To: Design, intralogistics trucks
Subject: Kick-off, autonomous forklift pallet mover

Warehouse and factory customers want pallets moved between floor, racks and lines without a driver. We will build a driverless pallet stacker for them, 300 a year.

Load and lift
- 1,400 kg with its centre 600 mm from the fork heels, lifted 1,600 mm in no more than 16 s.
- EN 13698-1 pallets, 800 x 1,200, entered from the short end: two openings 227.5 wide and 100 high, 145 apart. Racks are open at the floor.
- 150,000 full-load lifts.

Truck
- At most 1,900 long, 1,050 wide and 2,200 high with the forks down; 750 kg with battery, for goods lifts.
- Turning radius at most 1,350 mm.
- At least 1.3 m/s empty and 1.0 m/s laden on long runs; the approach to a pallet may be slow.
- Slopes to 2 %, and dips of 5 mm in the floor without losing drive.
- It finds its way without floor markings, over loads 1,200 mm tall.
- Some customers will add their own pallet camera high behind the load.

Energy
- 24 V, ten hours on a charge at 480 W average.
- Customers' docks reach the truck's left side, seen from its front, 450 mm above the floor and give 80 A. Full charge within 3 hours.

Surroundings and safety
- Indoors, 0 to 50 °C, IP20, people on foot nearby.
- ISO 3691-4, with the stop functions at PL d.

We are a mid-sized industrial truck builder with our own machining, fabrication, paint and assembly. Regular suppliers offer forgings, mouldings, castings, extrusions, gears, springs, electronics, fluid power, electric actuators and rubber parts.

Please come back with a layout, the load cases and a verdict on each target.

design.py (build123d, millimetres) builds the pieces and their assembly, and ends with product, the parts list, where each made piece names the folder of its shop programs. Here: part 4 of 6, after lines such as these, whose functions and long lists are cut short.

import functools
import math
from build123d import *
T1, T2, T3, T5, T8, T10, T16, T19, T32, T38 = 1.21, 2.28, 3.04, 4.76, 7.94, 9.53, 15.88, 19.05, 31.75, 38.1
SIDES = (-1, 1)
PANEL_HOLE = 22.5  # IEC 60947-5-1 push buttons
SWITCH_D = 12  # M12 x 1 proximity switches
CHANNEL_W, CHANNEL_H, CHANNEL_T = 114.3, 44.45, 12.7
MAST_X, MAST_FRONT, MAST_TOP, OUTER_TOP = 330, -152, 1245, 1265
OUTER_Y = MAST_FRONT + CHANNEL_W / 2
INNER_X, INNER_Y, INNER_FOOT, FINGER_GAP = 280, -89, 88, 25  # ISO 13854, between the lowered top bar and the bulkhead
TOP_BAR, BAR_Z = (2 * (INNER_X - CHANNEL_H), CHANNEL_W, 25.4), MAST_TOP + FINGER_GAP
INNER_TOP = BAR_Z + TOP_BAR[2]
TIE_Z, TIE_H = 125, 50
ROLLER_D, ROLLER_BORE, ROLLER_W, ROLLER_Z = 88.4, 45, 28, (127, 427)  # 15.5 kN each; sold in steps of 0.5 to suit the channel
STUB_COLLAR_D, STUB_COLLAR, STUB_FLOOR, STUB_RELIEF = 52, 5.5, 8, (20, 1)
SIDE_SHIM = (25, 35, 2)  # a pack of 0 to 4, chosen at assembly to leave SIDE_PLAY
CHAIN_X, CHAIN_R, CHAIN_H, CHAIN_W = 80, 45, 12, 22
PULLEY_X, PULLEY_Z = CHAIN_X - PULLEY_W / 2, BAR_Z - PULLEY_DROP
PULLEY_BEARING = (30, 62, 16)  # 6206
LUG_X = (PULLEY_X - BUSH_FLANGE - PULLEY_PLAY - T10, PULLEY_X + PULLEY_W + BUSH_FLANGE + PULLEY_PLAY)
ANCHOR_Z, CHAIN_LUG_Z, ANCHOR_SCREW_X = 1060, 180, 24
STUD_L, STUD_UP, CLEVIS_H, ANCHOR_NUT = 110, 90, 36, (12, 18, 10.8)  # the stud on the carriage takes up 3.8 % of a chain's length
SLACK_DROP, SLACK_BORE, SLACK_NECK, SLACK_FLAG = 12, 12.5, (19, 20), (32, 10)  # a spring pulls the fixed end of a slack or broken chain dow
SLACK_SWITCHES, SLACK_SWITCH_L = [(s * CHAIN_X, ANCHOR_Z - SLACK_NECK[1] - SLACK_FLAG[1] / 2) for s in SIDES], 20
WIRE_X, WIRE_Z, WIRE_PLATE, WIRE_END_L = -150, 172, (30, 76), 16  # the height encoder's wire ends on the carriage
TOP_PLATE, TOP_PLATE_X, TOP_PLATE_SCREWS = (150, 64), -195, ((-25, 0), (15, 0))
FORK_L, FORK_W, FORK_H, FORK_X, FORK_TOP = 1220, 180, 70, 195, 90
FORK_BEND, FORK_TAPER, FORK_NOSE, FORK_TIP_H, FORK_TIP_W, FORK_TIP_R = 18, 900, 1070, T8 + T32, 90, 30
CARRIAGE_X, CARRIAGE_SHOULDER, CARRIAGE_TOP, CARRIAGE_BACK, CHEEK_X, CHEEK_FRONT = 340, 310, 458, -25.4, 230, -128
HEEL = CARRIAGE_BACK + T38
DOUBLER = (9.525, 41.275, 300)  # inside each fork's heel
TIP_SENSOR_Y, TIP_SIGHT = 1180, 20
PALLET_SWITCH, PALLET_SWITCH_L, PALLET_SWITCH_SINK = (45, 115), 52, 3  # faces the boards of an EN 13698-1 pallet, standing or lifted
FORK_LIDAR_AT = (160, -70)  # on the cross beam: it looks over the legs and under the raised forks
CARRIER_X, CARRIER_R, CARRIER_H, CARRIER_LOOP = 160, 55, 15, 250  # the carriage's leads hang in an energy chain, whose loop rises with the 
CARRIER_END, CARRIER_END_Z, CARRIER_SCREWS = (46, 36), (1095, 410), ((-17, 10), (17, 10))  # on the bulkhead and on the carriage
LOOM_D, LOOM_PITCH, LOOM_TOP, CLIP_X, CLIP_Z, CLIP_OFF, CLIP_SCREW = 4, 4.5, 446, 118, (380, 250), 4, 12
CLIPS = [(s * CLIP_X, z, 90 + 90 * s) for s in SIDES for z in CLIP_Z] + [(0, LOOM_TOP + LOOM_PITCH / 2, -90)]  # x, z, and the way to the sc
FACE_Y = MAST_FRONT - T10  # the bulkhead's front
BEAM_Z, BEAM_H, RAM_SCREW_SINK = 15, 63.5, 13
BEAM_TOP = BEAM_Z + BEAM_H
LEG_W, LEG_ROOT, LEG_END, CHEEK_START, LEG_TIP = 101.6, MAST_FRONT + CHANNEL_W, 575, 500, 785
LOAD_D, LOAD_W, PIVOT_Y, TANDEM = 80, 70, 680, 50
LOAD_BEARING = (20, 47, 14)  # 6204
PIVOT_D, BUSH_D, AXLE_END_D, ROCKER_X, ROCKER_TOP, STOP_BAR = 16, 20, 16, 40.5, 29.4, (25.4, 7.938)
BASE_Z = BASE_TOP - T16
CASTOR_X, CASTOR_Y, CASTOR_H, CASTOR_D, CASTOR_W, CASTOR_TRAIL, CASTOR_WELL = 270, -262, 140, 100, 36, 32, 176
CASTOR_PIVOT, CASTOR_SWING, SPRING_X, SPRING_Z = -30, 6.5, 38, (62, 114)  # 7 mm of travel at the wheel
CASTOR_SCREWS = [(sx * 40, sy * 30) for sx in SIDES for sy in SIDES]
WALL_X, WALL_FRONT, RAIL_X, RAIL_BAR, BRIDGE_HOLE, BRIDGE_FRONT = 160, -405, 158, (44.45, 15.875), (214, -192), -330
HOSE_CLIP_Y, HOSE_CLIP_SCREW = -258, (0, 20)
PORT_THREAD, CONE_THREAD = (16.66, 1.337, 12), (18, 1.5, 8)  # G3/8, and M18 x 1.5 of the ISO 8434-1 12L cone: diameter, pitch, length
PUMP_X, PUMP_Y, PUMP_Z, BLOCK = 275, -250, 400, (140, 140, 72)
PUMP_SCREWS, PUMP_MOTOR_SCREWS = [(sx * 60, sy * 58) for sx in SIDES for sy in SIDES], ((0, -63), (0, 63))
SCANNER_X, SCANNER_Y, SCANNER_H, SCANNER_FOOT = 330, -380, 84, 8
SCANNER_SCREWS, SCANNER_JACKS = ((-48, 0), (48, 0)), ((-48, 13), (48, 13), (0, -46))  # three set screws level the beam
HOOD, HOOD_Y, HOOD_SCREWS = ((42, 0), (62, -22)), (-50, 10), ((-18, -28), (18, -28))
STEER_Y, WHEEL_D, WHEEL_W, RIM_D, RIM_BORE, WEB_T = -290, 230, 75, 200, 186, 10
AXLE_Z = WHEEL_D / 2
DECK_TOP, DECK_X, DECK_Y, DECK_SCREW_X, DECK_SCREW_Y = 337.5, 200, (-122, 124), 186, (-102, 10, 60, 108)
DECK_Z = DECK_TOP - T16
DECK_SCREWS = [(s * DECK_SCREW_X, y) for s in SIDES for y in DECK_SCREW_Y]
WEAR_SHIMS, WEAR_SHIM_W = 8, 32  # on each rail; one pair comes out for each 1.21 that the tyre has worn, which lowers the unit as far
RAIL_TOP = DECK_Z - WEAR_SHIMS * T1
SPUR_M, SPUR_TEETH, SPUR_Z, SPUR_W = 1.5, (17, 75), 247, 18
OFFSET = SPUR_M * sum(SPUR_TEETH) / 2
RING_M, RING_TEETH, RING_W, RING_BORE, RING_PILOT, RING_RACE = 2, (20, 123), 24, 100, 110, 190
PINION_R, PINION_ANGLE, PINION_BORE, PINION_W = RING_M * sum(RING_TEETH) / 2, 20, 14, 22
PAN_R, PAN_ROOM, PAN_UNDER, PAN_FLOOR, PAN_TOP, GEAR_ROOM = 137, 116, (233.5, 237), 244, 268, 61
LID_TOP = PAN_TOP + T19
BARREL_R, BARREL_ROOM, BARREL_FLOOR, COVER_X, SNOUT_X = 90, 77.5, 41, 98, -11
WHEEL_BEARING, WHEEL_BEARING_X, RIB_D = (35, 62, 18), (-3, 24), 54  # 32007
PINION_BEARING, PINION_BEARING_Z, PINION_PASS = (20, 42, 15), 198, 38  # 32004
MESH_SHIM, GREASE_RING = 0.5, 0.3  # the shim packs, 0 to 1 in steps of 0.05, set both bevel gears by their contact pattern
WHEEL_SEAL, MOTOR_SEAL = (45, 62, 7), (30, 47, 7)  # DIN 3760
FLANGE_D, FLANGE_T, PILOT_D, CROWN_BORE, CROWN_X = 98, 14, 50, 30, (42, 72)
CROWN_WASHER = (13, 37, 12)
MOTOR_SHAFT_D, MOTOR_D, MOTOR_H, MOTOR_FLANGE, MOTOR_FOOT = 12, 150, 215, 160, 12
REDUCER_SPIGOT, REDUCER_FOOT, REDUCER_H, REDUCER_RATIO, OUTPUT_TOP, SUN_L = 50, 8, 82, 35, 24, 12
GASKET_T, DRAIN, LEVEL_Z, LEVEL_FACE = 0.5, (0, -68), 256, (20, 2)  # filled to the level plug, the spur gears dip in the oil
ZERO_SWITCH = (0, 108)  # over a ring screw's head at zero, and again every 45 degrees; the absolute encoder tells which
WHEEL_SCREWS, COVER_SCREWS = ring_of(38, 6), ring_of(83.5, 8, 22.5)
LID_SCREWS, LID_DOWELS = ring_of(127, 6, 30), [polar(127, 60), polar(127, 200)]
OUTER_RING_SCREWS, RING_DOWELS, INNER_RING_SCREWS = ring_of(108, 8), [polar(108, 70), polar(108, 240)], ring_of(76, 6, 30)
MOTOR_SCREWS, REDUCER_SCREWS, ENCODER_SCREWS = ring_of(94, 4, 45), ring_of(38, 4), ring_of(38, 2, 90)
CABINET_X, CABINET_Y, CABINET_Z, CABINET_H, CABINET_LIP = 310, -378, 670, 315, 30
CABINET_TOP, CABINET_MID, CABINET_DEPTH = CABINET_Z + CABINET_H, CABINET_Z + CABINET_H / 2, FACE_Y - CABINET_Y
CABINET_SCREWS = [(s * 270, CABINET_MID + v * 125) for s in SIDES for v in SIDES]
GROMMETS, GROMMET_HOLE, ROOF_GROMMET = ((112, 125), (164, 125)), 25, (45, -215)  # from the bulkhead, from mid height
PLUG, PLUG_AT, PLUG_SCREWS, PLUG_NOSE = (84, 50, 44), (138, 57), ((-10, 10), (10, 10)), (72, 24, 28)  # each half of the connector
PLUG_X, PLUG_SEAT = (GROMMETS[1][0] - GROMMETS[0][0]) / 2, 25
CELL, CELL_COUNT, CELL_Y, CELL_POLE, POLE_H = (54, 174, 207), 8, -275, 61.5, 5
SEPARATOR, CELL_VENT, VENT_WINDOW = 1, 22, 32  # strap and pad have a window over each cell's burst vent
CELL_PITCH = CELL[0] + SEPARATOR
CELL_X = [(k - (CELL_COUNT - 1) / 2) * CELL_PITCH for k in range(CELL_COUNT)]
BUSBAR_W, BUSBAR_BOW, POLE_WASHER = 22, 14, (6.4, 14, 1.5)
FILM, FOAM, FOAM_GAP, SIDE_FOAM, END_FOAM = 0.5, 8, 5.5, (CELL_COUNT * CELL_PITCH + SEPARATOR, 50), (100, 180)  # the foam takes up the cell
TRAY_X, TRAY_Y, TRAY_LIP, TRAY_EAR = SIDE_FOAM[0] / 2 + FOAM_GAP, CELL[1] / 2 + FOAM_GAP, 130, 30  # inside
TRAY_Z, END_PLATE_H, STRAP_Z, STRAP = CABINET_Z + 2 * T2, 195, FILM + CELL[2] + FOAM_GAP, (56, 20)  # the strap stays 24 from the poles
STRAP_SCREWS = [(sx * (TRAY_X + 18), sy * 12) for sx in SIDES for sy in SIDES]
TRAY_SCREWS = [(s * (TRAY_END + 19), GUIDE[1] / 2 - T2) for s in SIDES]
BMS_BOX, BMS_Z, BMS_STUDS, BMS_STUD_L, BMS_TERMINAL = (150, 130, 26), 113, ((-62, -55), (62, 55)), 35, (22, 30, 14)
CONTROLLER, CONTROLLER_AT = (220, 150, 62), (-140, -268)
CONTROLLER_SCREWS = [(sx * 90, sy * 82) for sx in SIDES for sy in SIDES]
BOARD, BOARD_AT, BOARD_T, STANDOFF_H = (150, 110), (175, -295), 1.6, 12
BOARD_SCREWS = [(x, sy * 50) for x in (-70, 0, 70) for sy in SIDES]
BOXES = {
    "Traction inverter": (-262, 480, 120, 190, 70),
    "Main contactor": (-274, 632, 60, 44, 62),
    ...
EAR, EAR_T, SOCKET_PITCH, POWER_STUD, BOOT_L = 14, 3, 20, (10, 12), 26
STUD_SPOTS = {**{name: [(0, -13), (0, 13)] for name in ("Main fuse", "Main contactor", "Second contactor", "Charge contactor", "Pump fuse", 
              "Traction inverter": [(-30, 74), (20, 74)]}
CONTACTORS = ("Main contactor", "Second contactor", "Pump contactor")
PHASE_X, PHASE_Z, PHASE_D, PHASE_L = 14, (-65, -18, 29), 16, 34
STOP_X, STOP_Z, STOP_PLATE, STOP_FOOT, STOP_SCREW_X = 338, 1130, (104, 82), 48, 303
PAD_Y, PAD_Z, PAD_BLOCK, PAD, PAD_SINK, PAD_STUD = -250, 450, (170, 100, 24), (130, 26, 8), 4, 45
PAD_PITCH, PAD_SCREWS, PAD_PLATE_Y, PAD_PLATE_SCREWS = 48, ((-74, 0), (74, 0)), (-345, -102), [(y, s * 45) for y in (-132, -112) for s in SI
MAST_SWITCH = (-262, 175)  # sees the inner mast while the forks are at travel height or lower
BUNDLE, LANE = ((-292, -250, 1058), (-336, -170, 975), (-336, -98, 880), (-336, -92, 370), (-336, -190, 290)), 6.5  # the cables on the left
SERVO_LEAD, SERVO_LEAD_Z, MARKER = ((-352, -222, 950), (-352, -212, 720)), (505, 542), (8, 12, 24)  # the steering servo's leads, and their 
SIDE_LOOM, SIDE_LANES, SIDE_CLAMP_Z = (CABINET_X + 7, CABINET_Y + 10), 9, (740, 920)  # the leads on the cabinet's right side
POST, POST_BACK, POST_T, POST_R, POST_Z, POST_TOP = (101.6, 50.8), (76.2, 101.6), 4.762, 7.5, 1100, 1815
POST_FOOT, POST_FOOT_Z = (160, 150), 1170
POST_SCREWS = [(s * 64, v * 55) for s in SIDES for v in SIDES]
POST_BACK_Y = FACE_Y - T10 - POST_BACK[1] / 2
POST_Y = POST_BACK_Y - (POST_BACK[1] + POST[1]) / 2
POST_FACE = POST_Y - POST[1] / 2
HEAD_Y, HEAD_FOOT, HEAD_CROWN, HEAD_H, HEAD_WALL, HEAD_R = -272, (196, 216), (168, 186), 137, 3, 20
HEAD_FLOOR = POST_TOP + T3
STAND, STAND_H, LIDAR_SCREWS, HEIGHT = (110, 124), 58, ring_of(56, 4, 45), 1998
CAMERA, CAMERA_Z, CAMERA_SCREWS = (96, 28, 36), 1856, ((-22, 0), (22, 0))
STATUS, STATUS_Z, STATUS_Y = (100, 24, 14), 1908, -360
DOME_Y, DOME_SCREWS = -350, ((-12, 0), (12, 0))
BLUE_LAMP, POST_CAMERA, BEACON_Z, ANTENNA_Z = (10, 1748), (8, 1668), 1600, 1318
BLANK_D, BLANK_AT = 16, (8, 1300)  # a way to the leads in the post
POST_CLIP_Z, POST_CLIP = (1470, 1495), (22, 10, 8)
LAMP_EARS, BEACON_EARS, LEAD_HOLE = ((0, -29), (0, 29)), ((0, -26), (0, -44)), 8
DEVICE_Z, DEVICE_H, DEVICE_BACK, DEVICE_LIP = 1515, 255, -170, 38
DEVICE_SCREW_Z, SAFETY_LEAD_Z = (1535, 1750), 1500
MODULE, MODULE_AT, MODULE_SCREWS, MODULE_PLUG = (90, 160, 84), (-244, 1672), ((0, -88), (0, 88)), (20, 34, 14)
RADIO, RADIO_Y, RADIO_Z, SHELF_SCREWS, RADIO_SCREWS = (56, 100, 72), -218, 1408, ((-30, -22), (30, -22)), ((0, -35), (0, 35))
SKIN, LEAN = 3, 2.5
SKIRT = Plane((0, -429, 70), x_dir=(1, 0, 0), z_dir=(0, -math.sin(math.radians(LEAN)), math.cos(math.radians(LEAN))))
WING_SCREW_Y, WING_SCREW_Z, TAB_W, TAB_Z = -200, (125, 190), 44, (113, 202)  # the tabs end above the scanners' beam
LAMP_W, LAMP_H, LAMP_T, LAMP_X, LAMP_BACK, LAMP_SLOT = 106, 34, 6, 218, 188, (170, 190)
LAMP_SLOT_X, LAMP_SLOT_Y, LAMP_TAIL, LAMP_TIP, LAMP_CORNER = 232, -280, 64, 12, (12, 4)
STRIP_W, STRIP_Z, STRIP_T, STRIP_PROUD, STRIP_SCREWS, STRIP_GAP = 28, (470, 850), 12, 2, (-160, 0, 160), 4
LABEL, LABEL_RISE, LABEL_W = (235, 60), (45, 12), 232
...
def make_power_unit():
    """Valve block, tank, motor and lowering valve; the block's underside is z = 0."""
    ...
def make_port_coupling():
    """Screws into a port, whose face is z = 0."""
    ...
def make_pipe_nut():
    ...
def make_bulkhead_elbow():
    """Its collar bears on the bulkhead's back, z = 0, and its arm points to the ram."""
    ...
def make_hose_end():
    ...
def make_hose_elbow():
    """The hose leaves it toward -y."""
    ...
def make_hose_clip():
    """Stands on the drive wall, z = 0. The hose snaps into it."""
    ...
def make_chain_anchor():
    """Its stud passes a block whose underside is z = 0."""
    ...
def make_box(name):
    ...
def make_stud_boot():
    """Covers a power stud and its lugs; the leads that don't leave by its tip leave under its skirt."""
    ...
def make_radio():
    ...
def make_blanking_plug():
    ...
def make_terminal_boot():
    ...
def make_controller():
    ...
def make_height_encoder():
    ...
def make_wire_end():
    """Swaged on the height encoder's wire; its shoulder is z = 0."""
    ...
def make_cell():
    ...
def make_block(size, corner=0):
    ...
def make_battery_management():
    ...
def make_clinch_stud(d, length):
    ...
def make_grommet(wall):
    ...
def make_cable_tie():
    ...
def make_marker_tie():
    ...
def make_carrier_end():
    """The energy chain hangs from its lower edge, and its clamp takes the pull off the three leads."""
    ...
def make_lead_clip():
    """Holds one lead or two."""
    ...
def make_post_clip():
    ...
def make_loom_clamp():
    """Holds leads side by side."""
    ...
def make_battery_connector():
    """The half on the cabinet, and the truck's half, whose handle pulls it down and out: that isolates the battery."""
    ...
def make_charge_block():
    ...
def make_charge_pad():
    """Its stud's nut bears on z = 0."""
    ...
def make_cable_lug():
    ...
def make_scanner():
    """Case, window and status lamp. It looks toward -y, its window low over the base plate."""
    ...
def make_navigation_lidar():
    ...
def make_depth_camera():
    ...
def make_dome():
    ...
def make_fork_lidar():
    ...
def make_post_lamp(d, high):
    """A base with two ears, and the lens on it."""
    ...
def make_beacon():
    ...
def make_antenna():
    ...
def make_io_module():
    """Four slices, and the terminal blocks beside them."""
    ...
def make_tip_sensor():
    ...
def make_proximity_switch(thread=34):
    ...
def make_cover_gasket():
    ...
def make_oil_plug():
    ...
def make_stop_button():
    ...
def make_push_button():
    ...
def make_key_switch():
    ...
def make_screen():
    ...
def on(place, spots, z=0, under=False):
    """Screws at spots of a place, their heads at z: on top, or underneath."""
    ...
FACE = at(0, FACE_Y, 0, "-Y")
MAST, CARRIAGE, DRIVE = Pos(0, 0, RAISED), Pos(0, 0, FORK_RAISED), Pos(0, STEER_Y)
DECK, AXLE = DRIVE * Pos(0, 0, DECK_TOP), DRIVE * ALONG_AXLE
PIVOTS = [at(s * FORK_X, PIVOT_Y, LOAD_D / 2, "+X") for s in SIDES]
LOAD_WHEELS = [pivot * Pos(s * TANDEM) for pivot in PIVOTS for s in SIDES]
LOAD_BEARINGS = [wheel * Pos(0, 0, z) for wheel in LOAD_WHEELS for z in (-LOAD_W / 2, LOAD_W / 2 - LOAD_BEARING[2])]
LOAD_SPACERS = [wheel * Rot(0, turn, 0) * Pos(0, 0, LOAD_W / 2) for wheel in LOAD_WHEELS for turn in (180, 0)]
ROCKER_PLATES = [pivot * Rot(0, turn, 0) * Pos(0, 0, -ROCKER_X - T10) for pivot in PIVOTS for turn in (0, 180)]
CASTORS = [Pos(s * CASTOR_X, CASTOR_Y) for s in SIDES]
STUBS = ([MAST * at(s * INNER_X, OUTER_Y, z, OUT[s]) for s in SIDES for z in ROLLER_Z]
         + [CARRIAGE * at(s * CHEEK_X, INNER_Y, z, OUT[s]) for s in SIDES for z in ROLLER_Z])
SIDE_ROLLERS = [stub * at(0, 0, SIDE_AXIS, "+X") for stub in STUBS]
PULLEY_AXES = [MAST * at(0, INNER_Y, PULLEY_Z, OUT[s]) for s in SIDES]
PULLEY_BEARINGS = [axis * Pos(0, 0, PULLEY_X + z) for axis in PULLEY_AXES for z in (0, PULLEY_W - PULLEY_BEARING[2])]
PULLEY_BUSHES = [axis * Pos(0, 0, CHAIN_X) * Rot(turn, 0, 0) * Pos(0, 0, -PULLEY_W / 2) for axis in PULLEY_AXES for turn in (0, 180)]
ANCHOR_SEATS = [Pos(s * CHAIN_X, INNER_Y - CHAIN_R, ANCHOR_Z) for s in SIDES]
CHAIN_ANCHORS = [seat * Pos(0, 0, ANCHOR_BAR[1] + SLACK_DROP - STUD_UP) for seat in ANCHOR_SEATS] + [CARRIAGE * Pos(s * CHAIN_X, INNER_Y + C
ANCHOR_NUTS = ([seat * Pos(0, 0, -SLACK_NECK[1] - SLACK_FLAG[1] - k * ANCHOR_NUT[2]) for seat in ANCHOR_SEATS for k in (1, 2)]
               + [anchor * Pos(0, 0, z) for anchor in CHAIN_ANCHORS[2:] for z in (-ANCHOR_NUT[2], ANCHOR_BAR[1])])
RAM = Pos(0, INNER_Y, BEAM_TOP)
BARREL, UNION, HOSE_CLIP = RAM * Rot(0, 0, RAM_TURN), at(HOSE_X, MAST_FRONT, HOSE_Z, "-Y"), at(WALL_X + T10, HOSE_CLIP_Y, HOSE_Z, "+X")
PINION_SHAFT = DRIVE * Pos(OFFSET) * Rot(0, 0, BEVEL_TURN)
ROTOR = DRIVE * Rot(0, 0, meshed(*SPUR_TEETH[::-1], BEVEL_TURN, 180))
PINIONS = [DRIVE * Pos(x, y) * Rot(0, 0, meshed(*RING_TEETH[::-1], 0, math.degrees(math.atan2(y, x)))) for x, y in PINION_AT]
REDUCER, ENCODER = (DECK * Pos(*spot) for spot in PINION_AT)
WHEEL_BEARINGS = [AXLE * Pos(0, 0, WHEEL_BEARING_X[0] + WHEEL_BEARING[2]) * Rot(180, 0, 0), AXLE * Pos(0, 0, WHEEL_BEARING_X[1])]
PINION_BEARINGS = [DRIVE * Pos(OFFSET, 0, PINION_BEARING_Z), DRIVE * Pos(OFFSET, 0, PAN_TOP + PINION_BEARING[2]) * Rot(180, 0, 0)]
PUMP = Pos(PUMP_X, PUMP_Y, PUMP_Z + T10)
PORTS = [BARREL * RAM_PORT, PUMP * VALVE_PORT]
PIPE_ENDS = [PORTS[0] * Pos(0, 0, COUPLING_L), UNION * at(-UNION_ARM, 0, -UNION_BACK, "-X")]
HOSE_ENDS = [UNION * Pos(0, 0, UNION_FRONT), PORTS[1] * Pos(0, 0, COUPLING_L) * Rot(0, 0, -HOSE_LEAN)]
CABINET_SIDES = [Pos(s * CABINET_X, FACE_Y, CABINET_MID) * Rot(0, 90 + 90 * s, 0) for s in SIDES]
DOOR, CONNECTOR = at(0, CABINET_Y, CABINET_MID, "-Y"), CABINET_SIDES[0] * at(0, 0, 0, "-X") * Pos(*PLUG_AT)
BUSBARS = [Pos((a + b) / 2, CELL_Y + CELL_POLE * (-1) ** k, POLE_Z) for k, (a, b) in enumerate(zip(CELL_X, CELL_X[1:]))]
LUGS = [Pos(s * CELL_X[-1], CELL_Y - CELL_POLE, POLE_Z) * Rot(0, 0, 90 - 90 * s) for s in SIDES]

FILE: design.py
POLES = [p for bar in BUSBARS for p in on(bar, [(s * CELL_PITCH / 2, 0) for s in SIDES], T2)] + [lug * Pos(0, 0, T2) for lug in LUGS]
INVERTER = FACE * Pos(*BOXES["Traction inverter"][:2])
STOPS = [at(s * STOP_X, FACE_Y - STOP_PLATE[0] / 2 - 4, STOP_Z, OUT[s]) for s in SIDES]
FRONT_STOP, SPOT = at(0, CONSOLE_Y, FRONT_STOP_Z, "-Y"), at(0, CONSOLE_Y, SPOT_Z, "-Y")
PADS = at(-MAST_X - T5, PAD_Y, PAD_Z, "-X")
HEAD, LIDAR = Pos(0, HEAD_Y, POST_TOP), Pos(0, HEAD_Y, HEAD_FLOOR + STAND_H)
DEPTH_CAMERA, DOME = at(0, HEAD_Y - STAND[1] / 2, CAMERA_Z, "-Y"), at(0, DOME_Y, POST_TOP, "-Z")
POST_LAMPS = [at(BLUE_LAMP[0], POST_FACE, BLUE_LAMP[1], "-Y"), at(POST_CAMERA[0], POST_FACE, POST_CAMERA[1], "-Y"), at(POST[0] / 2, POST_Y, BEACON_Z, "+X")]
IO_MODULE, SHELF = at(-POST[0] / 2 - T2, *MODULE_AT, "-X"), Pos(-POST_BACK[0] / 2, RADIO_Y, RADIO_Z)
PANEL = RECESS.location * Pos(0, 0, FOAM_TAPE[1] + T2)
STRIP = Location(Plane(SKIRT.from_local_coords((0, -STRIP_PROUD, (sum(STRIP_Z) / 2 - SKIRT.origin.Z) / SKIRT.z_dir.Z)), x_dir=SKIRT.z_dir, z_dir=SKIRT.y_dir))
CORNER_LAMPS = [SKIRT.location * Pos(0, 0, LAMP_W) * Rot(0, 90 - 90 * s, 0) for s in SIDES]
FORKS = [CARRIAGE * Pos(s * FORK_X, HEEL, FORK_TOP) for s in SIDES]
TIP_SENSORS = [fork * at(0, TIP_SENSOR_Y, -T8, "-Z") for fork in FORKS]
FORK_LIDAR = Pos(*FORK_LIDAR_AT, BEAM_TOP)
CARRIAGE_FACE = CARRIAGE * at(0, CARRIAGE_BACK, 0, "-Y")
CARRIER_ENDS = [at(CARRIER_X, MAST_FRONT, CARRIER_END_Z[0], "+Y"), CARRIAGE_FACE * Pos(CARRIER_X, CARRIER_END_Z[1])]
LEAD_CLIPS = [CARRIAGE_FACE * Pos(x, z) * Rot(0, 0, turn) for x, z, turn in CLIPS]
LOAD = CARRIAGE * Pos(0, CRATE_Y, FORK_TOP)
SWITCHES = ((DECK * Pos(*ZERO_SWITCH), T16 + 1), (FACE * Pos(*MAST_SWITCH), T10 + 3), (CARRIAGE_FACE * Pos(*PALLET_SWITCH), T38 - PALLET_SWITCH_SINK))
TRAY = Pos(0, CELL_Y, TRAY_Z)
BMS = TRAY * at(TRAY_X + T3, 0, BMS_Z, "+X")
POWER_STUDS = {name: on(FACE * Pos(*BOXES[name][:2]), spots, BOXES[name][4]) for name, spots in STUD_SPOTS.items()}
BRIDGE_GROMMETS = [at(s * BRIDGE_HOLE[0], BRIDGE_HOLE[1], CASTOR_H + T10, "-Z") for s in SIDES]
IO_BOARD = Pos(*BOARD_AT, CABINET_TOP - T2 + STANDOFF_H)
TIES = [Location(Plane(a + (b - a) * f + (-LANE, LANE / 2, -6), x_dir=(1, 0, 0), z_dir=b - a))
        for a, b, f in ((Vector(BUNDLE[k]), Vector(BUNDLE[k + 1]), f) for k, f in ((1, 0.3), (2, 0.3), (2, 0.7), (3, 0.5)))]
MARKERS = ([Location(Plane(SERVO_LEAD[0], x_dir=(-1, 0, 0), z_dir=Vector(SERVO_LEAD[1]) - Vector(SERVO_LEAD[0]))) * Pos(0, 0, down) for down in (20, 115)]
           + [at(REDUCER.position.X - 40, REDUCER.position.Y, z, "-X") for z in SERVO_LEAD_Z])

# name: standard, thread, length, places
SCREWS = {
    "Castor screw": ("ISO4762", 8, 20, [p for c in CASTORS for p in on(c, CASTOR_SCREWS, CASTOR_H + T10)]),
    "Crown screw, thread lock": ("ISO4762", 12, 30, on(AXLE, [(0, 0)], CROWN_X[1] + CROWN_WASHER[2])),
    "Gear cover screw, thread lock": ("ISO7380", 6, 16, on(AXLE, COVER_SCREWS, COVER_X + GASKET_T + T5)),
    "Wheel screw, thread lock": ("ISO4762", 10, 20, on(AXLE, WHEEL_SCREWS, -WHEEL_W / 2, True)),
    "Lid screw": ("ISO4762", 8, 25, on(DRIVE, LID_SCREWS, LID_TOP - 9)),
    "Outer ring screw, thread lock": ("ISO4762", 8, 40, on(DRIVE, OUTER_RING_SCREWS, LID_TOP + RING_W)),
    "Inner ring screw, thread lock": ("ISO4762", 8, 25, on(DECK, INNER_RING_SCREWS, -8.5)),
    "Motor screw": ("ISO4762", 8, 25, on(DECK, MOTOR_SCREWS, MOTOR_FOOT)),
    "Motor pinion screw, thread lock": ("ISO7380", 4, 10, on(ROTOR, [(0, 0)], SPUR_Z - 1.2, True)),
    "Pinion screw, thread lock": ("ISO7380", 5, 12, [p for pinion in PINIONS for p in on(pinion, [(0, 0)], PINION_Z - 2, True)]),
    "Reducer screw": ("ISO4762", 5, 20, on(REDUCER, REDUCER_SCREWS, REDUCER_FOOT) + on(ENCODER, ENCODER_SCREWS, REDUCER_FOOT)),
    "Drive plate screw": ("ISO4762", 12, 40, on(DECK, DECK_SCREWS)),
    "Power unit screw": ("ISO4762", 8, 80, on(PUMP, PUMP_SCREWS, BLOCK[2])),
    "Pump motor screw": ("ISO4762", 6, 20, on(PUMP, PUMP_MOTOR_SCREWS, BLOCK[2] + 8)),
    "Hose clip screw": ("ISO7380", 6, 16, on(HOSE_CLIP, [HOSE_CLIP_SCREW], 6)),
    "Height encoder screw, thread lock": ("ISO4762", 5, 12, on(RAM * Pos(WIRE_X), SENSOR_EARS, EAR_T)),
    "Pulley pin bolt, thread lock": ("ISO4017", 10, 20, [p for axis in PULLEY_AXES for p in on(axis, [(0, 0)], LUG_X[1] + T10 - PIN_L - 2.5, True)]),
    "Rod screw": ("ISO4762", 12, 45, on(MAST, [(0, INNER_Y)], INNER_TOP)),
    "Ram foot screw": ("ISO4762", 12, 70, on(RAM, [(0, 0)], RAM_SCREW_SINK - BEAM_H, True)),
    "Top plate screw": ("ISO4762", 8, 25, on(MAST * Pos(TOP_PLATE_X, INNER_Y), TOP_PLATE_SCREWS, INNER_TOP + T10)),
    "Anchor screw, thread lock": ("ISO4762", 12, 30, on(FACE, ANCHOR_SCREWS)),
    "Tip sensor screw": ("ISO4762", 4, 20, [p for t in TIP_SENSORS for p in on(t, TIP_SCREWS, 14)]),
    "Fork lidar screw": ("ISO4762", 5, 12, on(FORK_LIDAR, SENSOR_EARS, EAR_T)),
    "Carrier screw": ("ISO7380", 4, 10, [p for end in CARRIER_ENDS for p in on(end, CARRIER_SCREWS, EAR_T)] + [clip * Pos(CLIP_SCREW, 0, EAR_T) for clip in LEAD_CLIPS]),
    "Box screw, thread lock": ("ISO7380", 5, 12, [p for name in BOXES for p in on(FACE, box_screws(name), EAR_T)]),
    "Cabinet screw, thread lock": ("ISO4762", 8, 10, on(FACE, CABINET_SCREWS, T2)),
    "Busbar screw": ("ISO4762", 6, 12, [pole * Pos(0, 0, POLE_WASHER[2]) for pole in POLES]),
    "Strap screw, thread lock": ("ISO7380", 5, 10, on(TRAY, STRAP_SCREWS, STRAP_Z + T2)),
    "Tray screw, thread lock": ("ISO7380", 6, 12, on(TRAY * TRAY_FRONT, TRAY_SCREWS, T2)),
    "Door screw, thread lock": ("ISO7380", 5, 8, on(DOOR, DOOR_SCREWS, T2)),
    "Plug screw": ("ISO4762", 5, 35, on(CONNECTOR, PLUG_SCREWS, PLUG_SEAT)),
    "Controller screw": ("ISO7380", 5, 8, on(Pos(*CONTROLLER_AT, CABINET_TOP), CONTROLLER_SCREWS, EAR_T)),
    "Board screw": ("ISO7380", 3, 10, on(IO_BOARD, BOARD_SCREWS, BOARD_T)),
    "Stop bracket screw, thread lock": ("ISO7380", 6, 12, on(FACE, STOP_SCREWS, T3)),
    "Contact plate screw, thread lock": ("ISO7380", 6, 12, on(at(-MAST_X, 0, PAD_Z, "+X"), PAD_PLATE_SCREWS, -T5, True)),
    "Contact block screw": ("ISO7380", 5, 30, on(PADS, PAD_SCREWS, PAD_BLOCK[2])),
    "Scanner screw": ("ISO4762", 6, 20, [p for scanner in SCANNERS for p in on(scanner, SCANNER_SCREWS, SCANNER_FOOT)]),
    "Hood screw": ("ISO7380", 4, 10, [p for scanner in SCANNERS for p in on(scanner, HOOD_SCREWS, SCANNER_H + T2)]),
    "Post screw, thread lock": ("ISO4762", 10, 20, on(FACE * Pos(0, POST_FOOT_Z), POST_SCREWS, T10)),
    "Dome screw": ("ISO7380", 4, 12, on(DOME, DOME_SCREWS, -T3, True)),
    "Camera screw": ("ISO7380", 4, 10, on(DEPTH_CAMERA, CAMERA_SCREWS, -T3, True)),
    "Lidar screw": ("ISO7380", 4, 8, on(LIDAR, LIDAR_SCREWS, EAR_T)),
    "Head screw": ("ISO7380", 4, 8, [HEAD * screw * Pos(0, 0, BOND) for screw in head_screws()]),
    "Lamp screw": ("ISO7380", 4, 8, [p for lamp, ears in zip(POST_LAMPS, (LAMP_EARS, LAMP_EARS, BEACON_EARS)) for p in on(lamp, ears, EAR_T)]),
    "Device bracket screw, thread lock": ("ISO7380", 5, 8, on(at(-POST[0] / 2, POST_Y, 0, "-X"), [(-2, z) for z in DEVICE_SCREW_Z], T2)),
    "Module screw": ("ISO7380", 4, 8, on(IO_MODULE, MODULE_SCREWS, EAR_T)),
    "Shelf screw, thread lock": ("ISO7380", 5, 8, on(SHELF * at(0, 0, 0, "-X"), SHELF_SCREWS, T2)),
    "Radio screw": ("ISO7380", 4, 8, on(SHELF * Pos(-SHELF_OUT), RADIO_SCREWS, -T2, True)),
    "Strip screw": ("ISO7380", 3, 12, on(STRIP, [(x, 0) for x in STRIP_SCREWS], STRIP_T + STRIP_GAP + BOARD_T)),
    "Wing screw": ("ISO7380", 5, 10, [p for s in SIDES for p in on(wing(s), [(0, z) for z in WING_SCREW_Z])]),
    "Stem screw": ("ISO7380", 5, 10, [STEM_SCREW]),
    "Screen screw": ("ISO7380", 3, 10, on(PANEL * Pos(*SCREEN_AT), SCREEN_SCREWS, 5)),
    "Console screw": ("ISO7380", 5, 10, [at(s * DIMPLE[0], DIMPLE_Y, DIMPLE[1], "-Y") for s in SIDES] + [console_cheek(s) for s in SIDES]),
}

# nut: its screws, how far below their heads it sits, the sheet that each is pressed into
CLINCHED = {
    "Door nut": ("Door screw, thread lock", 2 * T2, ["Cabinet side left-1"] * 3 + ["Cabinet side right-1"] * 3),
    "Controller nut": ("Controller screw", EAR_T + T2, ["Cabinet shell-1"] * 4),
    "Strap nut": ("Strap screw, thread lock", T2 + T3, ["End plate-1"] * 2 + ["End plate-2"] * 2),
    "Tray nut": ("Tray screw, thread lock", T2 + T3, ["Tray guide-1", "Tray guide-2"]),
    "Stem nut": ("Stem screw", SKIN + STEM_GAP + T3, ["Stem bracket-1"]),
    "Console nut": ("Console screw", SKIN + T3, ["Console bracket-1", "Console bracket-2"]),
    "Head nut": ("Head screw", BOND + HEAD_WALL + 0.03 + T3, ["Head plate-1"] * 6),
    "Lidar nut": ("Lidar screw", EAR_T + T3, ["Lidar stand-1"] * 4),
    "Module nut": ("Module screw", EAR_T + T2, ["Device bracket-1"] * 2),
    "Screen nut": ("Screen screw", 5 + T2, ["Desk panel-1"] * 4),
}


def clinch_places(name):
    screw, deep, hosts = CLINCHED[name]
    return [place * Pos(0, 0, -deep) * Rot(180, 0, 0) for place in SCREWS[screw][3][:len(hosts)]]


def clinch_nuts(name):
    return placed(make_clinch_nut(SCREWS[CLINCHED[name][0]][1]), clinch_places(name))


def screws(name):
    *size, places = SCREWS[name]
    return placed(make_screw(*size), places)


def placed(piece, places):
    return [place * piece for place in places]


if __name__ == "__main__":
    load_inner, load_outer = make_bearing(*LOAD_BEARING)
    roller_inner, roller_outer = make_bearing(ROLLER_BORE, ROLLER_D, ROLLER_W)
    pulley_inner, pulley_outer = make_bearing(*PULLEY_BEARING)
    wheel_cone, wheel_cup = make_bearing(*WHEEL_BEARING, 1.5)
    pinion_cone, pinion_cup = make_bearing(*PINION_BEARING, 1.2)
    castor_plate, castor_fork, castor_arm, castor_wheel = make_castor()
    side_holder, side_roller = make_side_roller()
    ring_inner, ring_outer = make_slewing_ring()
    stator, rotor, brake, motor_encoder = make_traction_motor()
    servo, servo_shield, servo_encoder = make_steering_servo()
    barrel, rod = make_ram()
    valve_block, tank, pump_motor, valve_coil = make_power_unit()
    scanner_case, scanner_window, scanner_lamp = make_scanner()
    lamp_base, lamp_lens = make_post_lamp(42, 24)
    camera_base, camera_lens = make_post_lamp(26, 14)
    beacon_foot, beacon_lens = make_beacon()
    module_slices, module_terminals = make_io_module()
    screen_case, screen_glass = make_screen()
    battery_socket, battery_plug = make_battery_connector()
    stop_button, push_button = make_stop_button(), make_push_button()
    beam_mid = BEAM_Z + BEAM_H / 2
    assembly = Compound(children=[
        at(0, MAST_FRONT, 0, "-Y") * make_bulkhead(),  # Bulkhead-1
        Pos(0, INNER_Y, BEAM_Z) * make_cross_beam(),  # Cross beam-1
        Pos(0, 0, BASE_Z) * make_base_plate(),  # Base plate-1
        Pos(-MAST_X, OUTER_Y, BEAM_TOP) * Rot(0, 0, -90) * make_outer_channel_left(),  # Outer channel left-1
        Pos(MAST_X, OUTER_Y, BEAM_TOP) * Rot(0, 0, 90) * make_outer_channel(),  # Outer channel right-1
        *placed(make_leg(), [at(s * FORK_X, LEG_ROOT, beam_mid, "+Y") for s in SIDES]),  # Leg
        *placed(make_leg_cheek(), [pivot * Pos(0, 0, z) for pivot in PIVOTS for z in (-LEG_W / 2 - T10, LEG_W / 2)]),  # Leg cheek
        *placed(make_leg_nose(), [at(s * FORK_X, LEG_TIP, beam_mid, "-Y") for s in SIDES]),  # Leg nose
        *placed(make_rocker_stop(), [at(s * FORK_X - LEG_W / 2, PIVOT_Y, BEAM_TOP - STOP_BAR[1] / 2, "+X") for s in SIDES]),  # Rocker stop
        *placed(make_drive_wall(), [at(x, 0, 0, "+X") for x in (-WALL_X - T10, WALL_X)]),  # Drive wall
        at(-RAIL_X - RAIL_BAR[0] / 2, WALL_FRONT, RAIL_TOP - RAIL_BAR[1] / 2, "+Y") * make_drive_rail_left(),  # Drive rail left-1
        at(RAIL_X + RAIL_BAR[0] / 2, WALL_FRONT, RAIL_TOP - RAIL_BAR[1] / 2, "+Y") * make_drive_rail(),  # Drive rail right-1
        *placed(make_castor_bridge(), [CASTORS[0] * Pos(0, 0, CASTOR_H + T10) * Rot(0, 180, 0), CASTORS[1] * Pos(0, 0, CASTOR_H)]),  # Castor bridge
        PUMP * Pos(0, 0, -T10) * make_pump_shelf(),  # Pump shelf-1
        *placed(make_skirt_tab(), [wing(s) * Pos(0, 0, -SKIN - T5) for s in SIDES]),  # Skirt tab
        *placed(make_console_tab(), [console_cheek(-1) * Pos(0, 0, -SKIN) * Rot(0, 180, 0), console_cheek(1) * Pos(0, 0, -SKIN - T5)]),  # Console tab
        Location() * make_bumper(),  # Bumper-1

        *placed(make_rocker_plate(), ROCKER_PLATES),  # Rocker plate
        *placed(sleeve(PIVOT_D, BUSH_D, 9.5), ROCKER_PLATES),  # Rocker bush
        *placed(make_load_axle(), LOAD_WHEELS),  # Load axle
        *placed(make_load_wheel(), LOAD_WHEELS),  # Load wheel
        *placed(load_inner, LOAD_BEARINGS),  # Load bearing inner ring
        *placed(load_outer, LOAD_BEARINGS),  # Load bearing outer ring
        *placed(make_load_spacer(), LOAD_SPACERS),  # Load spacer
        *placed(make_pivot_pin(), [pivot * Pos(0, 0, -PIVOT_GRIP / 2) for pivot in PIVOTS]),  # Pivot pin
        *placed(make_e_clip(), [pivot * Pos(0, 0, PIVOT_GRIP / 2 + 0.425) for pivot in PIVOTS]),  # Pivot clip
        *placed(castor_plate, CASTORS),  # Castor plate
        *placed(castor_fork, CASTORS),  # Castor fork
        *placed(castor_arm, CASTORS),  # Castor arm
        *placed(sleeve(16, 24, SPRING_Z[1] - SPRING_Z[0]), [p for c in CASTORS for p in on(c, CASTOR_SPRINGS, SPRING_Z[0])]),  # Castor spring
        *placed(castor_wheel, [c * at(0, CASTOR_TRAIL, CASTOR_D / 2, "+X") for c in CASTORS]),  # Castor wheel

        DRIVE * make_gear_housing(),  # Gear housing-1
        AXLE * Pos(0, 0, COVER_X) * make_cover_gasket(),  # Cover gasket-1
        AXLE * Pos(0, 0, COVER_X + GASKET_T) * make_gear_cover(),  # Gear cover-1
        *placed(make_oil_plug(), [*on(AXLE, [DRAIN], COVER_X + GASKET_T + T5), DRIVE * LEVEL_PLUG]),  # Oil plug
        DRIVE * Pos(0, 0, PAN_TOP) * make_gear_lid(),  # Gear lid-1
        DRIVE * Pos(0, 0, PAN_TOP) * VENT * Pos(0, 0, -0.5) * make_set_screw(10, 8),  # Vent plug-1
        *placed(make_dowel(16), on(DRIVE, LID_DOWELS, PAN_TOP - 8) + on(DRIVE, RING_DOWELS, LID_TOP - 8)),  # Dowel
        *placed(wheel_cone, WHEEL_BEARINGS),  # Wheel bearing cone
        *placed(wheel_cup, WHEEL_BEARINGS),  # Wheel bearing cup
        AXLE * Pos(0, 0, SNOUT_X + WHEEL_SEAL[2]) * Rot(180, 0, 0) * make_lip_seal(*WHEEL_SEAL),  # Wheel seal-1

        AXLE * make_wheel_shaft(),  # Wheel shaft-1
        AXLE * make_wheel_hub(),  # Wheel hub-1
        AXLE * make_tyre(),  # Drive tyre-1
        *placed(make_key(8), [AXLE * Rot(0, 0, turn) * Pos(CROWN_BORE / 2 - KEYS[8][3], 0, CROWN_KEY_X) for turn in (0, 180)]),  # Crown key
        AXLE * Pos(0, 0, SEAT_X[0]) * make_wheel_spacer(),  # Wheel spacer-1
        AXLE * Pos(0, 0, CROWN_X[0]) * sleeve(CROWN_BORE + 0.1, 42, MESH_SHIM),  # Crown shim-1
        AXLE * Pos(0, 0, OFFSET) * Rot(180, 0, 0) * make_crown_wheel(),  # Crown wheel-1
        AXLE * Pos(0, 0, CROWN_X[1]) * make_crown_washer(),  # Crown washer-1
        PINION_SHAFT * Pos(0, 0, AXLE_Z) * make_bevel_pinion(),  # Bevel pinion-1
        PINION_SHAFT * Pos(0, 0, PINION_BEARING_Z - MESH_SHIM) * sleeve(PINION_BEARING[0] + 0.1, 28, MESH_SHIM),  # Pinion shim-1
        *placed(pinion_cone, PINION_BEARINGS),  # Pinion bearing cone
        *placed(pinion_cup, PINION_BEARINGS),  # Pinion bearing cup
        PINION_SHAFT * Pos(0, 0, PINION_BEARING_Z + PINION_BEARING[2]) * make_gear_spacer(),  # Gear spacer-1
        PINION_SHAFT * Pos(PINION_BEARING[0] / 2 - KEYS[6][3], 0, SPUR_KEY_Z) * make_key(6),  # Spur key-1
        PINION_SHAFT * Pos(0, 0, SPUR_Z) * make_spur_wheel(),  # Spur wheel-1
        PINION_SHAFT * Pos(0, 0, PAN_TOP - GREASE_RING) * make_grease_ring(),  # Grease ring-1
        DRIVE * Pos(0, 0, LID_TOP - MOTOR_SEAL[2]) * make_lip_seal(*MOTOR_SEAL),  # Motor seal-1
        DRIVE * Pos(0, 0, LID_TOP) * ring_outer,  # Slewing outer ring-1
        DRIVE * Pos(0, 0, LID_TOP) * ring_inner,  # Slewing inner ring-1
        DRIVE * Pos(0, 0, DECK_Z) * make_drive_plate(),  # Drive plate-1
        *placed(make_wear_shim(), [DRIVE * Pos(s * DECK_SCREW_X, 0, RAIL_TOP + k * T1) for k in range(WEAR_SHIMS) for s in SIDES]),  # Wear shim
        DECK * stator,  # Traction motor stator-1
        ROTOR * Pos(0, 0, DECK_TOP) * rotor,  # Traction motor rotor-1
        DECK * brake,  # Traction brake-1
        DECK * motor_encoder,  # Traction encoder-1
        ROTOR * Pos(MOTOR_SHAFT_D / 2 - KEYS[4][3], 0, MOTOR_KEY_Z) * make_key(4),  # Motor key-1
        ROTOR * Pos(0, 0, SPUR_Z) * make_motor_pinion(),  # Motor pinion-1
        ROTOR * Pos(0, 0, SPUR_Z - 1.2) * sleeve(5.3, 15, 1.2),  # Motor pinion washer-1
        REDUCER * make_steering_reducer(),  # Steering reducer-1
        REDUCER * make_steering_rotor(),  # Steering servo rotor-1
        REDUCER * servo,  # Steering servo-1
        REDUCER * servo_shield,  # Steering servo shield-1
        REDUCER * servo_encoder,  # Steering servo encoder-1
        PINIONS[0] * Pos(0, 0, DECK_TOP) * make_steering_output(),  # Steering output-1
        ENCODER * flanged_case(58, 52, ENCODER_SCREWS),  # Steering encoder-1
        PINIONS[1] * Pos(0, 0, DECK_TOP) * make_pinion_shaft(),  # Steering encoder shaft-1
        *placed(make_key(5), [p * Pos(PINION_BORE / 2 - KEYS[5][3], 0, PINION_KEY_Z) for p in PINIONS]),  # Pinion key
        *placed(make_steering_pinion(), [p * Pos(0, 0, PINION_Z) for p in PINIONS]),  # Steering pinion
        *placed(sleeve(5.5, 18, 2), [p * Pos(0, 0, PINION_Z - 2) for p in PINIONS]),  # Pinion washer
        *placed(make_proximity_switch(), [face * Pos(0, 0, -deep) for face, deep in SWITCHES[:2]]),  # Proximity switch
        SWITCHES[2][0] * Pos(0, 0, -SWITCHES[2][1]) * make_proximity_switch(PALLET_SWITCH_L),  # Pallet switch-1
        *placed(make_proximity_switch(SLACK_SWITCH_L), on(FACE, SLACK_SWITCHES, -T10)),  # Slack switch
        *placed(make_nut(SWITCH_D, 17, 4), [face for face, _ in SWITCHES] + on(FACE, SLACK_SWITCHES)),  # Switch nut

        MAST * Pos(-INNER_X, INNER_Y, INNER_FOOT) * Rot(0, 0, -90) * make_inner_channel_left(),  # Inner channel left-1
        MAST * Pos(INNER_X, INNER_Y, INNER_FOOT) * Rot(0, 0, 90) * make_inner_channel(),  # Inner channel right-1
        MAST * Pos(0, INNER_Y, BAR_Z) * make_top_bar(),  # Top bar-1
        MAST * at(0, INNER_Y - CHANNEL_W / 2, TIE_Z + TIE_H / 2, "+Y") * make_mast_tie(),  # Mast tie-1
        MAST * Pos(TOP_PLATE_X, INNER_Y, INNER_TOP) * make_top_plate(),  # Top plate-1
        *placed(make_pulley_lug(), [axis * Pos(0, 0, x) for axis in PULLEY_AXES for x in LUG_X]),  # Pulley lug
        *placed(make_pulley(), [axis * Pos(0, 0, PULLEY_X) for axis in PULLEY_AXES]),  # Chain pulley
        *placed(pulley_inner, PULLEY_BEARINGS),  # Pulley bearing inner ring
        *placed(pulley_outer, PULLEY_BEARINGS),  # Pulley bearing outer ring
        *placed(make_pulley_bush(), PULLEY_BUSHES),  # Pulley bush
        *placed(make_pulley_pin(), [axis * Pos(0, 0, LUG_X[1] + T10) * Rot(180, 0, 0) for axis in PULLEY_AXES]),  # Pulley pin
        *placed(sleeve(10.5, 30, 2.5), [axis * Pos(0, 0, LUG_X[1] + T10 - PIN_L - 2.5) for axis in PULLEY_AXES]),  # Pulley washer
        *placed(make_roller_stub(), STUBS),  # Roller stub
        *placed(roller_inner, [stub * Pos(0, 0, STUB_COLLAR) for stub in STUBS]),  # Mast roller inner ring
        *placed(roller_outer, [stub * Pos(0, 0, STUB_COLLAR) for stub in STUBS]),  # Mast roller
        *placed(sleeve(*SIDE_SHIM), [stub * Pos(0, 0, STUB_FLOOR) for stub in STUBS]),  # Side shim
        *placed(side_holder, STUBS),  # Side roller holder
        *placed(side_roller, SIDE_ROLLERS),  # Side roller
        BARREL * barrel,  # Ram barrel-1
        MAST * RAM * rod,  # Ram rod-1
        *placed(make_anchor_block(), [Pos(s * CHAIN_X, MAST_FRONT, ANCHOR_Z) for s in SIDES]),  # Anchor block
        *placed(make_chain_anchor(), CHAIN_ANCHORS),  # Chain anchor
        *placed(make_anchor_sleeve(), ANCHOR_SEATS),  # Anchor sleeve
        *placed(sleeve(20, 24, SLACK_NECK[1]), [seat * Pos(0, 0, -SLACK_NECK[1]) for seat in ANCHOR_SEATS]),  # Anchor spring
        *placed(make_nut(*ANCHOR_NUT), ANCHOR_NUTS),  # Anchor nut
        RAM * Pos(WIRE_X) * make_height_encoder(),  # Height encoder-1
        PUMP * valve_block,  # Valve block-1
        PUMP * tank,  # Oil tank-1
        PUMP * pump_motor,  # Pump motor-1
        PUMP * valve_coil,  # Lowering valve-1
        *placed(make_port_coupling(), PORTS),  # Port coupling
        *placed(make_pipe_nut(), PIPE_ENDS),  # Pipe nut
        UNION * make_bulkhead_elbow(),  # Bulkhead elbow-1
        UNION * Pos(0, 0, T10) * make_nut(CONE_THREAD[0], 24, 6),  # Elbow nut-1
        HOSE_ENDS[0] * make_hose_end(),  # Hose end-1
        HOSE_ENDS[1] * make_hose_elbow(),  # Hose elbow-1
        HOSE_CLIP * make_hose_clip(),  # Hose clip-1

        CARRIAGE * at(0, HEEL, 0, "-Y") * make_carriage_plate(),  # Carriage plate-1
        *placed(make_carriage_cheek(), [CARRIAGE * at(x, 0, 0, "+X") for x in (-CHEEK_X, CHEEK_X - T16)]),  # Carriage cheek
        *placed(make_chain_lug(), [CARRIAGE * Pos(s * CHAIN_X, CARRIAGE_BACK, CHAIN_LUG_Z) for s in SIDES]),  # Chain lug
        CARRIAGE * Pos(WIRE_X, CARRIAGE_BACK, WIRE_Z) * make_wire_plate(),  # Wire plate-1
        CARRIAGE * Pos(WIRE_X, INNER_Y, WIRE_Z) * make_wire_end(),  # Wire end-1
        *placed(make_fork(), FORKS),  # Fork
        *placed(make_fork_doubler(), [fork * at(s * (FORK_W / 2 - T8 - DOUBLER[0] / 2), 0, DOUBLER[1] / 2 - FORK_H, "+Y") for fork in FORKS for s in SIDES]),  # Fork doubler
        *placed(make_fork_nose(), [fork * Pos(0, FORK_NOSE, -T8 - T32 / 2) * Rot(0, turn, 0) * Pos(0, 0, -T32 / 2) for fork in FORKS for turn in (180, 0)]),  # Fork nose
        *placed(make_fork_conduit(), [CARRIAGE * at(x, HEEL, z, "+Y") for x, z in TIP_LEADS]),  # Fork conduit
        *placed(make_tip_sensor(), TIP_SENSORS),  # Fork tip sensor
        FORK_LIDAR * make_fork_lidar(),  # Fork lidar-1
        *placed(make_carrier_end(), CARRIER_ENDS),  # Carrier end
        *placed(make_lead_clip(), LEAD_CLIPS),  # Lead clip

        Pos(0, FACE_Y, CABINET_Z) * make_cabinet_shell(),  # Cabinet shell-1
        CABINET_SIDES[0] * make_cabinet_side_left(),  # Cabinet side left-1
        CABINET_SIDES[1] * make_cabinet_side(),  # Cabinet side right-1
        DOOR * make_cabinet_door(),  # Cabinet door-1
        Location() * make_stem_bracket(),  # Stem bracket-1
        *placed(make_console_bracket(), [Pos(s * DIMPLE[0]) for s in SIDES]),  # Console bracket
        *placed(make_grommet(T10), on(FACE, LOOM_HOLES, under=True) + BRIDGE_GROMMETS),  # Loom grommet
        *placed(make_grommet(T2), on(CABINET_SIDES[0] * at(0, 0, 0, "-X"), GROMMETS, under=True) + [at(*ROOF_GROMMET, CABINET_TOP, "-Z")]),  # Grommet
        TRAY * make_cell_tray(),  # Cell tray-1
        *placed(make_tray_guide(), [TRAY * Pos(0, 0, TRAY_SCREWS[0][1]) * Rot(0, turn, 0) for turn in (180, 0)]),  # Tray guide
        *placed(make_end_plate(), [TRAY * Rot(0, 0, turn) for turn in (180, 0)]),  # End plate
        TRAY * make_block((SIDE_FOAM[0] + 4, CELL[1] + 4, FILM)),  # Insulating sheet-1
        *placed(make_block((*SIDE_FOAM, FOAM)), [TRAY * at(0, s * TRAY_Y, TRAY_LIP - 35, way) for s, way in ((-1, "+Y"), (1, "-Y"))]),  # Cell pad
        TRAY * at(0, 0, STRAP_Z, "-Z") * make_strap_pad(),  # Strap pad-1
        *placed(make_block((*END_FOAM, FOAM)), [TRAY * at(s * TRAY_X, 0, CELL[2] / 2, OUT[-s]) for s in SIDES]),  # End pad
        *placed(make_cell(), [TRAY * Pos(x, 0, FILM) for x in CELL_X]),  # Battery cell
        *placed(make_block((*CELL[1:], SEPARATOR)), [TRAY * at(k * CELL_PITCH - SIDE_FOAM[0] / 2, 0, FILM + CELL[2] / 2, "+X") for k in range(CELL_COUNT + 1)]),  # Cell separator
        *placed(make_busbar(), BUSBARS),  # Busbar
        *placed(make_cable_lug(), LUGS),  # Cable lug
        *placed(sleeve(*POLE_WASHER), POLES),  # Pole washer
        TRAY * Pos(0, 0, STRAP_Z) * make_battery_strap(),  # Battery strap-1
        BMS * make_battery_management(),  # Battery management-1
        *placed(make_clinch_stud(4, BMS_STUD_L), on(BMS, BMS_STUDS, -T3)),  # Management stud
        *placed(make_lock_nut(4), on(BMS, BMS_STUDS, BMS_BOX[2] - 2)),  # Management nut
        CONNECTOR * battery_socket,  # Battery socket-1
        CONNECTOR * battery_plug,  # Battery plug-1
        *placed(make_lock_nut(5), on(CONNECTOR, PLUG_SCREWS, -T2, True)),  # Plug nut
        *placed(make_cable_tie(), TIES),  # Cable tie
        *placed(make_marker_tie(), MARKERS),  # Marker tie
        *placed(make_loom_clamp(), [at(CABINET_X, SIDE_LOOM[1] + LANE * (SIDE_LANES - 1) / 2, z, "+X") for z in SIDE_CLAMP_Z]),  # Loom clamp
        Pos(*CONTROLLER_AT, CABINET_TOP) * make_controller(),  # Navigation controller-1
        *placed(sleeve(3, 4.2, STANDOFF_H), on(IO_BOARD, BOARD_SCREWS, -STANDOFF_H)),  # Board standoff
        IO_BOARD * make_io_board(),  # Interface board-1
        INVERTER * make_box("Traction inverter"),  # Traction inverter-1
        *placed(make_terminal_boot(), [INVERTER * Pos(PHASE_X, v, BOXES["Traction inverter"][4]) for v in PHASE_Z]),  # Terminal boot
        *placed(make_stud_boot(), [stud for studs in POWER_STUDS.values() for stud in studs]),  # Stud boot
        *placed(make_box("Main contactor"), [FACE * Pos(*BOXES[name][:2]) for name in CONTACTORS]),  # Main contactor
        FACE * Pos(*BOXES["Safety relays"][:2]) * make_box("Safety relays"),  # Safety relays-1
        FACE * Pos(*BOXES["Main fuse"][:2]) * make_box("Main fuse"),  # Main fuse-1
        FACE * Pos(*BOXES["Pump fuse"][:2]) * make_box("Pump fuse"),  # Pump fuse-1
        FACE * Pos(*BOXES["Branch fuses"][:2]) * make_box("Branch fuses"),  # Branch fuses-1
        FACE * Pos(*BOXES["Charge contactor"][:2]) * make_box("Charge contactor"),  # Charge contactor-1
        FACE * Pos(*BOXES["Steering drive"][:2]) * make_box("Steering drive"),  # Steering drive-1
        FACE * Pos(*BOXES["Converter"][:2]) * make_box("Converter"),  # Converter-1
        FACE * Pos(*BOXES["Network switch"][:2]) * make_box("Network switch"),  # Network switch-1
        FACE * Pos(*BOXES["Sounder"][:2]) * make_box("Sounder"),  # Sounder-1
        *placed(make_stop_bracket(), [Pos(s * STOP_X, FACE_Y, STOP_Z) * Rot(0, 90 + 90 * s, 0) for s in SIDES]),  # Stop bracket
        *placed(stop_button, [stop * Pos(0, 0, 1) for stop in STOPS] + [FRONT_STOP]),  # Emergency stop button
        *placed(sleeve(PANEL_HOLE, 50, 1), STOPS),  # Stop collar
        *placed(make_nut(22, 27, 5), [stop * Pos(0, 0, -T3 - 5) for stop in STOPS] + [FRONT_STOP * Pos(0, 0, -SKIN - T2 - 5)] + on(PANEL, BUTTONS, -T2 - 5)),  # Button nut
        at(-MAST_X - T5, 0, PAD_Z, "+X") * make_contact_plate(),  # Contact plate-1
        PADS * make_charge_block(),  # Charging block-1
        *placed(make_charge_pad(), [PADS * Pos(0, s * PAD_PITCH / 2) for s in SIDES]),  # Charging pad
        *placed(make_nut(8, 13, 6.8), [PADS * Pos(PAD_STUD, s * PAD_PITCH / 2, -6.8) for s in SIDES]),  # Pad nut
        *placed(scanner_case, SCANNERS),  # Safety scanner
        *placed(scanner_window, SCANNERS),  # Scanner window
        *placed(scanner_lamp, SCANNERS),  # Scanner lamp
        *placed(make_set_screw(5, SCANNER_FOOT), [p for scanner in SCANNERS for p in on(scanner, SCANNER_JACKS, SCANNER_FOOT)]),  # Levelling screw
        *placed(make_scanner_hood(), [scanner * Pos(0, 0, SCANNER_H) for scanner in SCANNERS]),  # Scanner hood

        FACE * Pos(0, POST_FOOT_Z) * make_post_foot(),  # Post foot-1
        Pos(0, POST_BACK_Y, POST_Z) * make_post_back(),  # Post back-1
        at(-POST_BACK[0] / 2, RADIO_Y, SAFETY_LEAD_Z, "+X") * make_grommet(POST_T),  # Post grommet-1
        Pos(0, POST_Y, POST_Z) * make_post(),  # Post-1
        at(0, POST_FACE, 0, "-Y") * Pos(*BLANK_AT) * make_blanking_plug(),  # Blanking plug-1
        *placed(make_post_clip(), [at(s * POST[0] / 2, POST_Y, z, OUT[s]) for s, z in zip(SIDES, POST_CLIP_Z)]),  # Post clip
        HEAD * make_head_plate(),  # Head plate-1
        HEAD * Pos(0, 0, T3) * make_lidar_stand(),  # Lidar stand-1
        LIDAR * make_navigation_lidar(),  # Navigation lidar-1
        DEPTH_CAMERA * make_depth_camera(),  # Depth camera-1
        DOME * make_dome(),  # Floor camera-1
        HEAD * make_head_shell(),  # Head shell-1
        at(0, STATUS_Y, STATUS_Z, "-Y") * make_block(STATUS, 8),  # Status lamp-1
        POST_LAMPS[0] * lamp_base,  # Blue lamp base-1
        POST_LAMPS[0] * lamp_lens,  # Blue lamp-1
        POST_LAMPS[1] * camera_base,  # Post camera-1
        POST_LAMPS[1] * camera_lens,  # Post camera lens-1
        POST_LAMPS[2] * beacon_foot,  # Green lamp base-1
        POST_LAMPS[2] * beacon_lens,  # Green lamp-1
        at(POST_BACK[0] / 2, POST_BACK_Y, ANTENNA_Z, "+X") * make_antenna(),  # Antenna-1
        Pos(-POST[0] / 2, POST_FACE, DEVICE_Z) * make_device_bracket(),  # Device bracket-1
        IO_MODULE * module_slices,  # Safety module-1
        IO_MODULE * module_terminals,  # Module terminals-1
        IO_MODULE * at(-3 * MODULE[0] / 8, MODULE[1] / 2 - 12, MODULE[2] - 10, "+Y") * make_block(MODULE_PLUG, 3),  # Module plug-1

        SHELF * make_radio_shelf(),  # Radio shelf-1
        SHELF * Pos(-SHELF_OUT) * make_radio(),  # Radio-1

        Location() * make_front_cover(),  # Front cover-1
        *placed(make_corner_lens(), CORNER_LAMPS[:1]),  # Corner lens left
        *placed(make_corner_lens(), CORNER_LAMPS[1:]),  # Corner lens right
        *placed(skirt_band(2.5, BOND, 10, LAMP_SLOT_X + 10, 150), CORNER_LAMPS),  # Corner LED strip
        SKIRT.location * Pos(0, 0, LABEL_W) * make_label(),  # Name plate-1
        STRIP * make_light_guide(),  # Light guide-1
        *placed(sleeve(3.2, 6, STRIP_GAP), on(STRIP, [(x, 0) for x in STRIP_SCREWS], STRIP_T)),  # Strip spacer
        STRIP * Pos(0, 0, STRIP_T + STRIP_GAP + BOARD_T) * Rot(180, 0, 0) * make_led_board(),  # Light strip board-1
        Location() * make_console(),  # Console-1
        Pos(0, CONSOLE_Y + SKIN, FRONT_STOP_Z) * make_stop_backing(),  # Stop backing-1
        RECESS.location * make_panel_tape(),  # Panel tape-1
        PANEL * Pos(0, 0, -T2) * make_desk_panel(),  # Desk panel-1
        PANEL * Pos(*SCREEN_AT) * screen_case,  # Touch screen-1
        PANEL * Pos(*SCREEN_AT) * screen_glass,  # Screen glass-1
        *placed(push_button, on(PANEL, BUTTONS[:3])),  # Push button
        *placed(make_key_switch(), on(PANEL, BUTTONS[3:5])),  # Selector switch
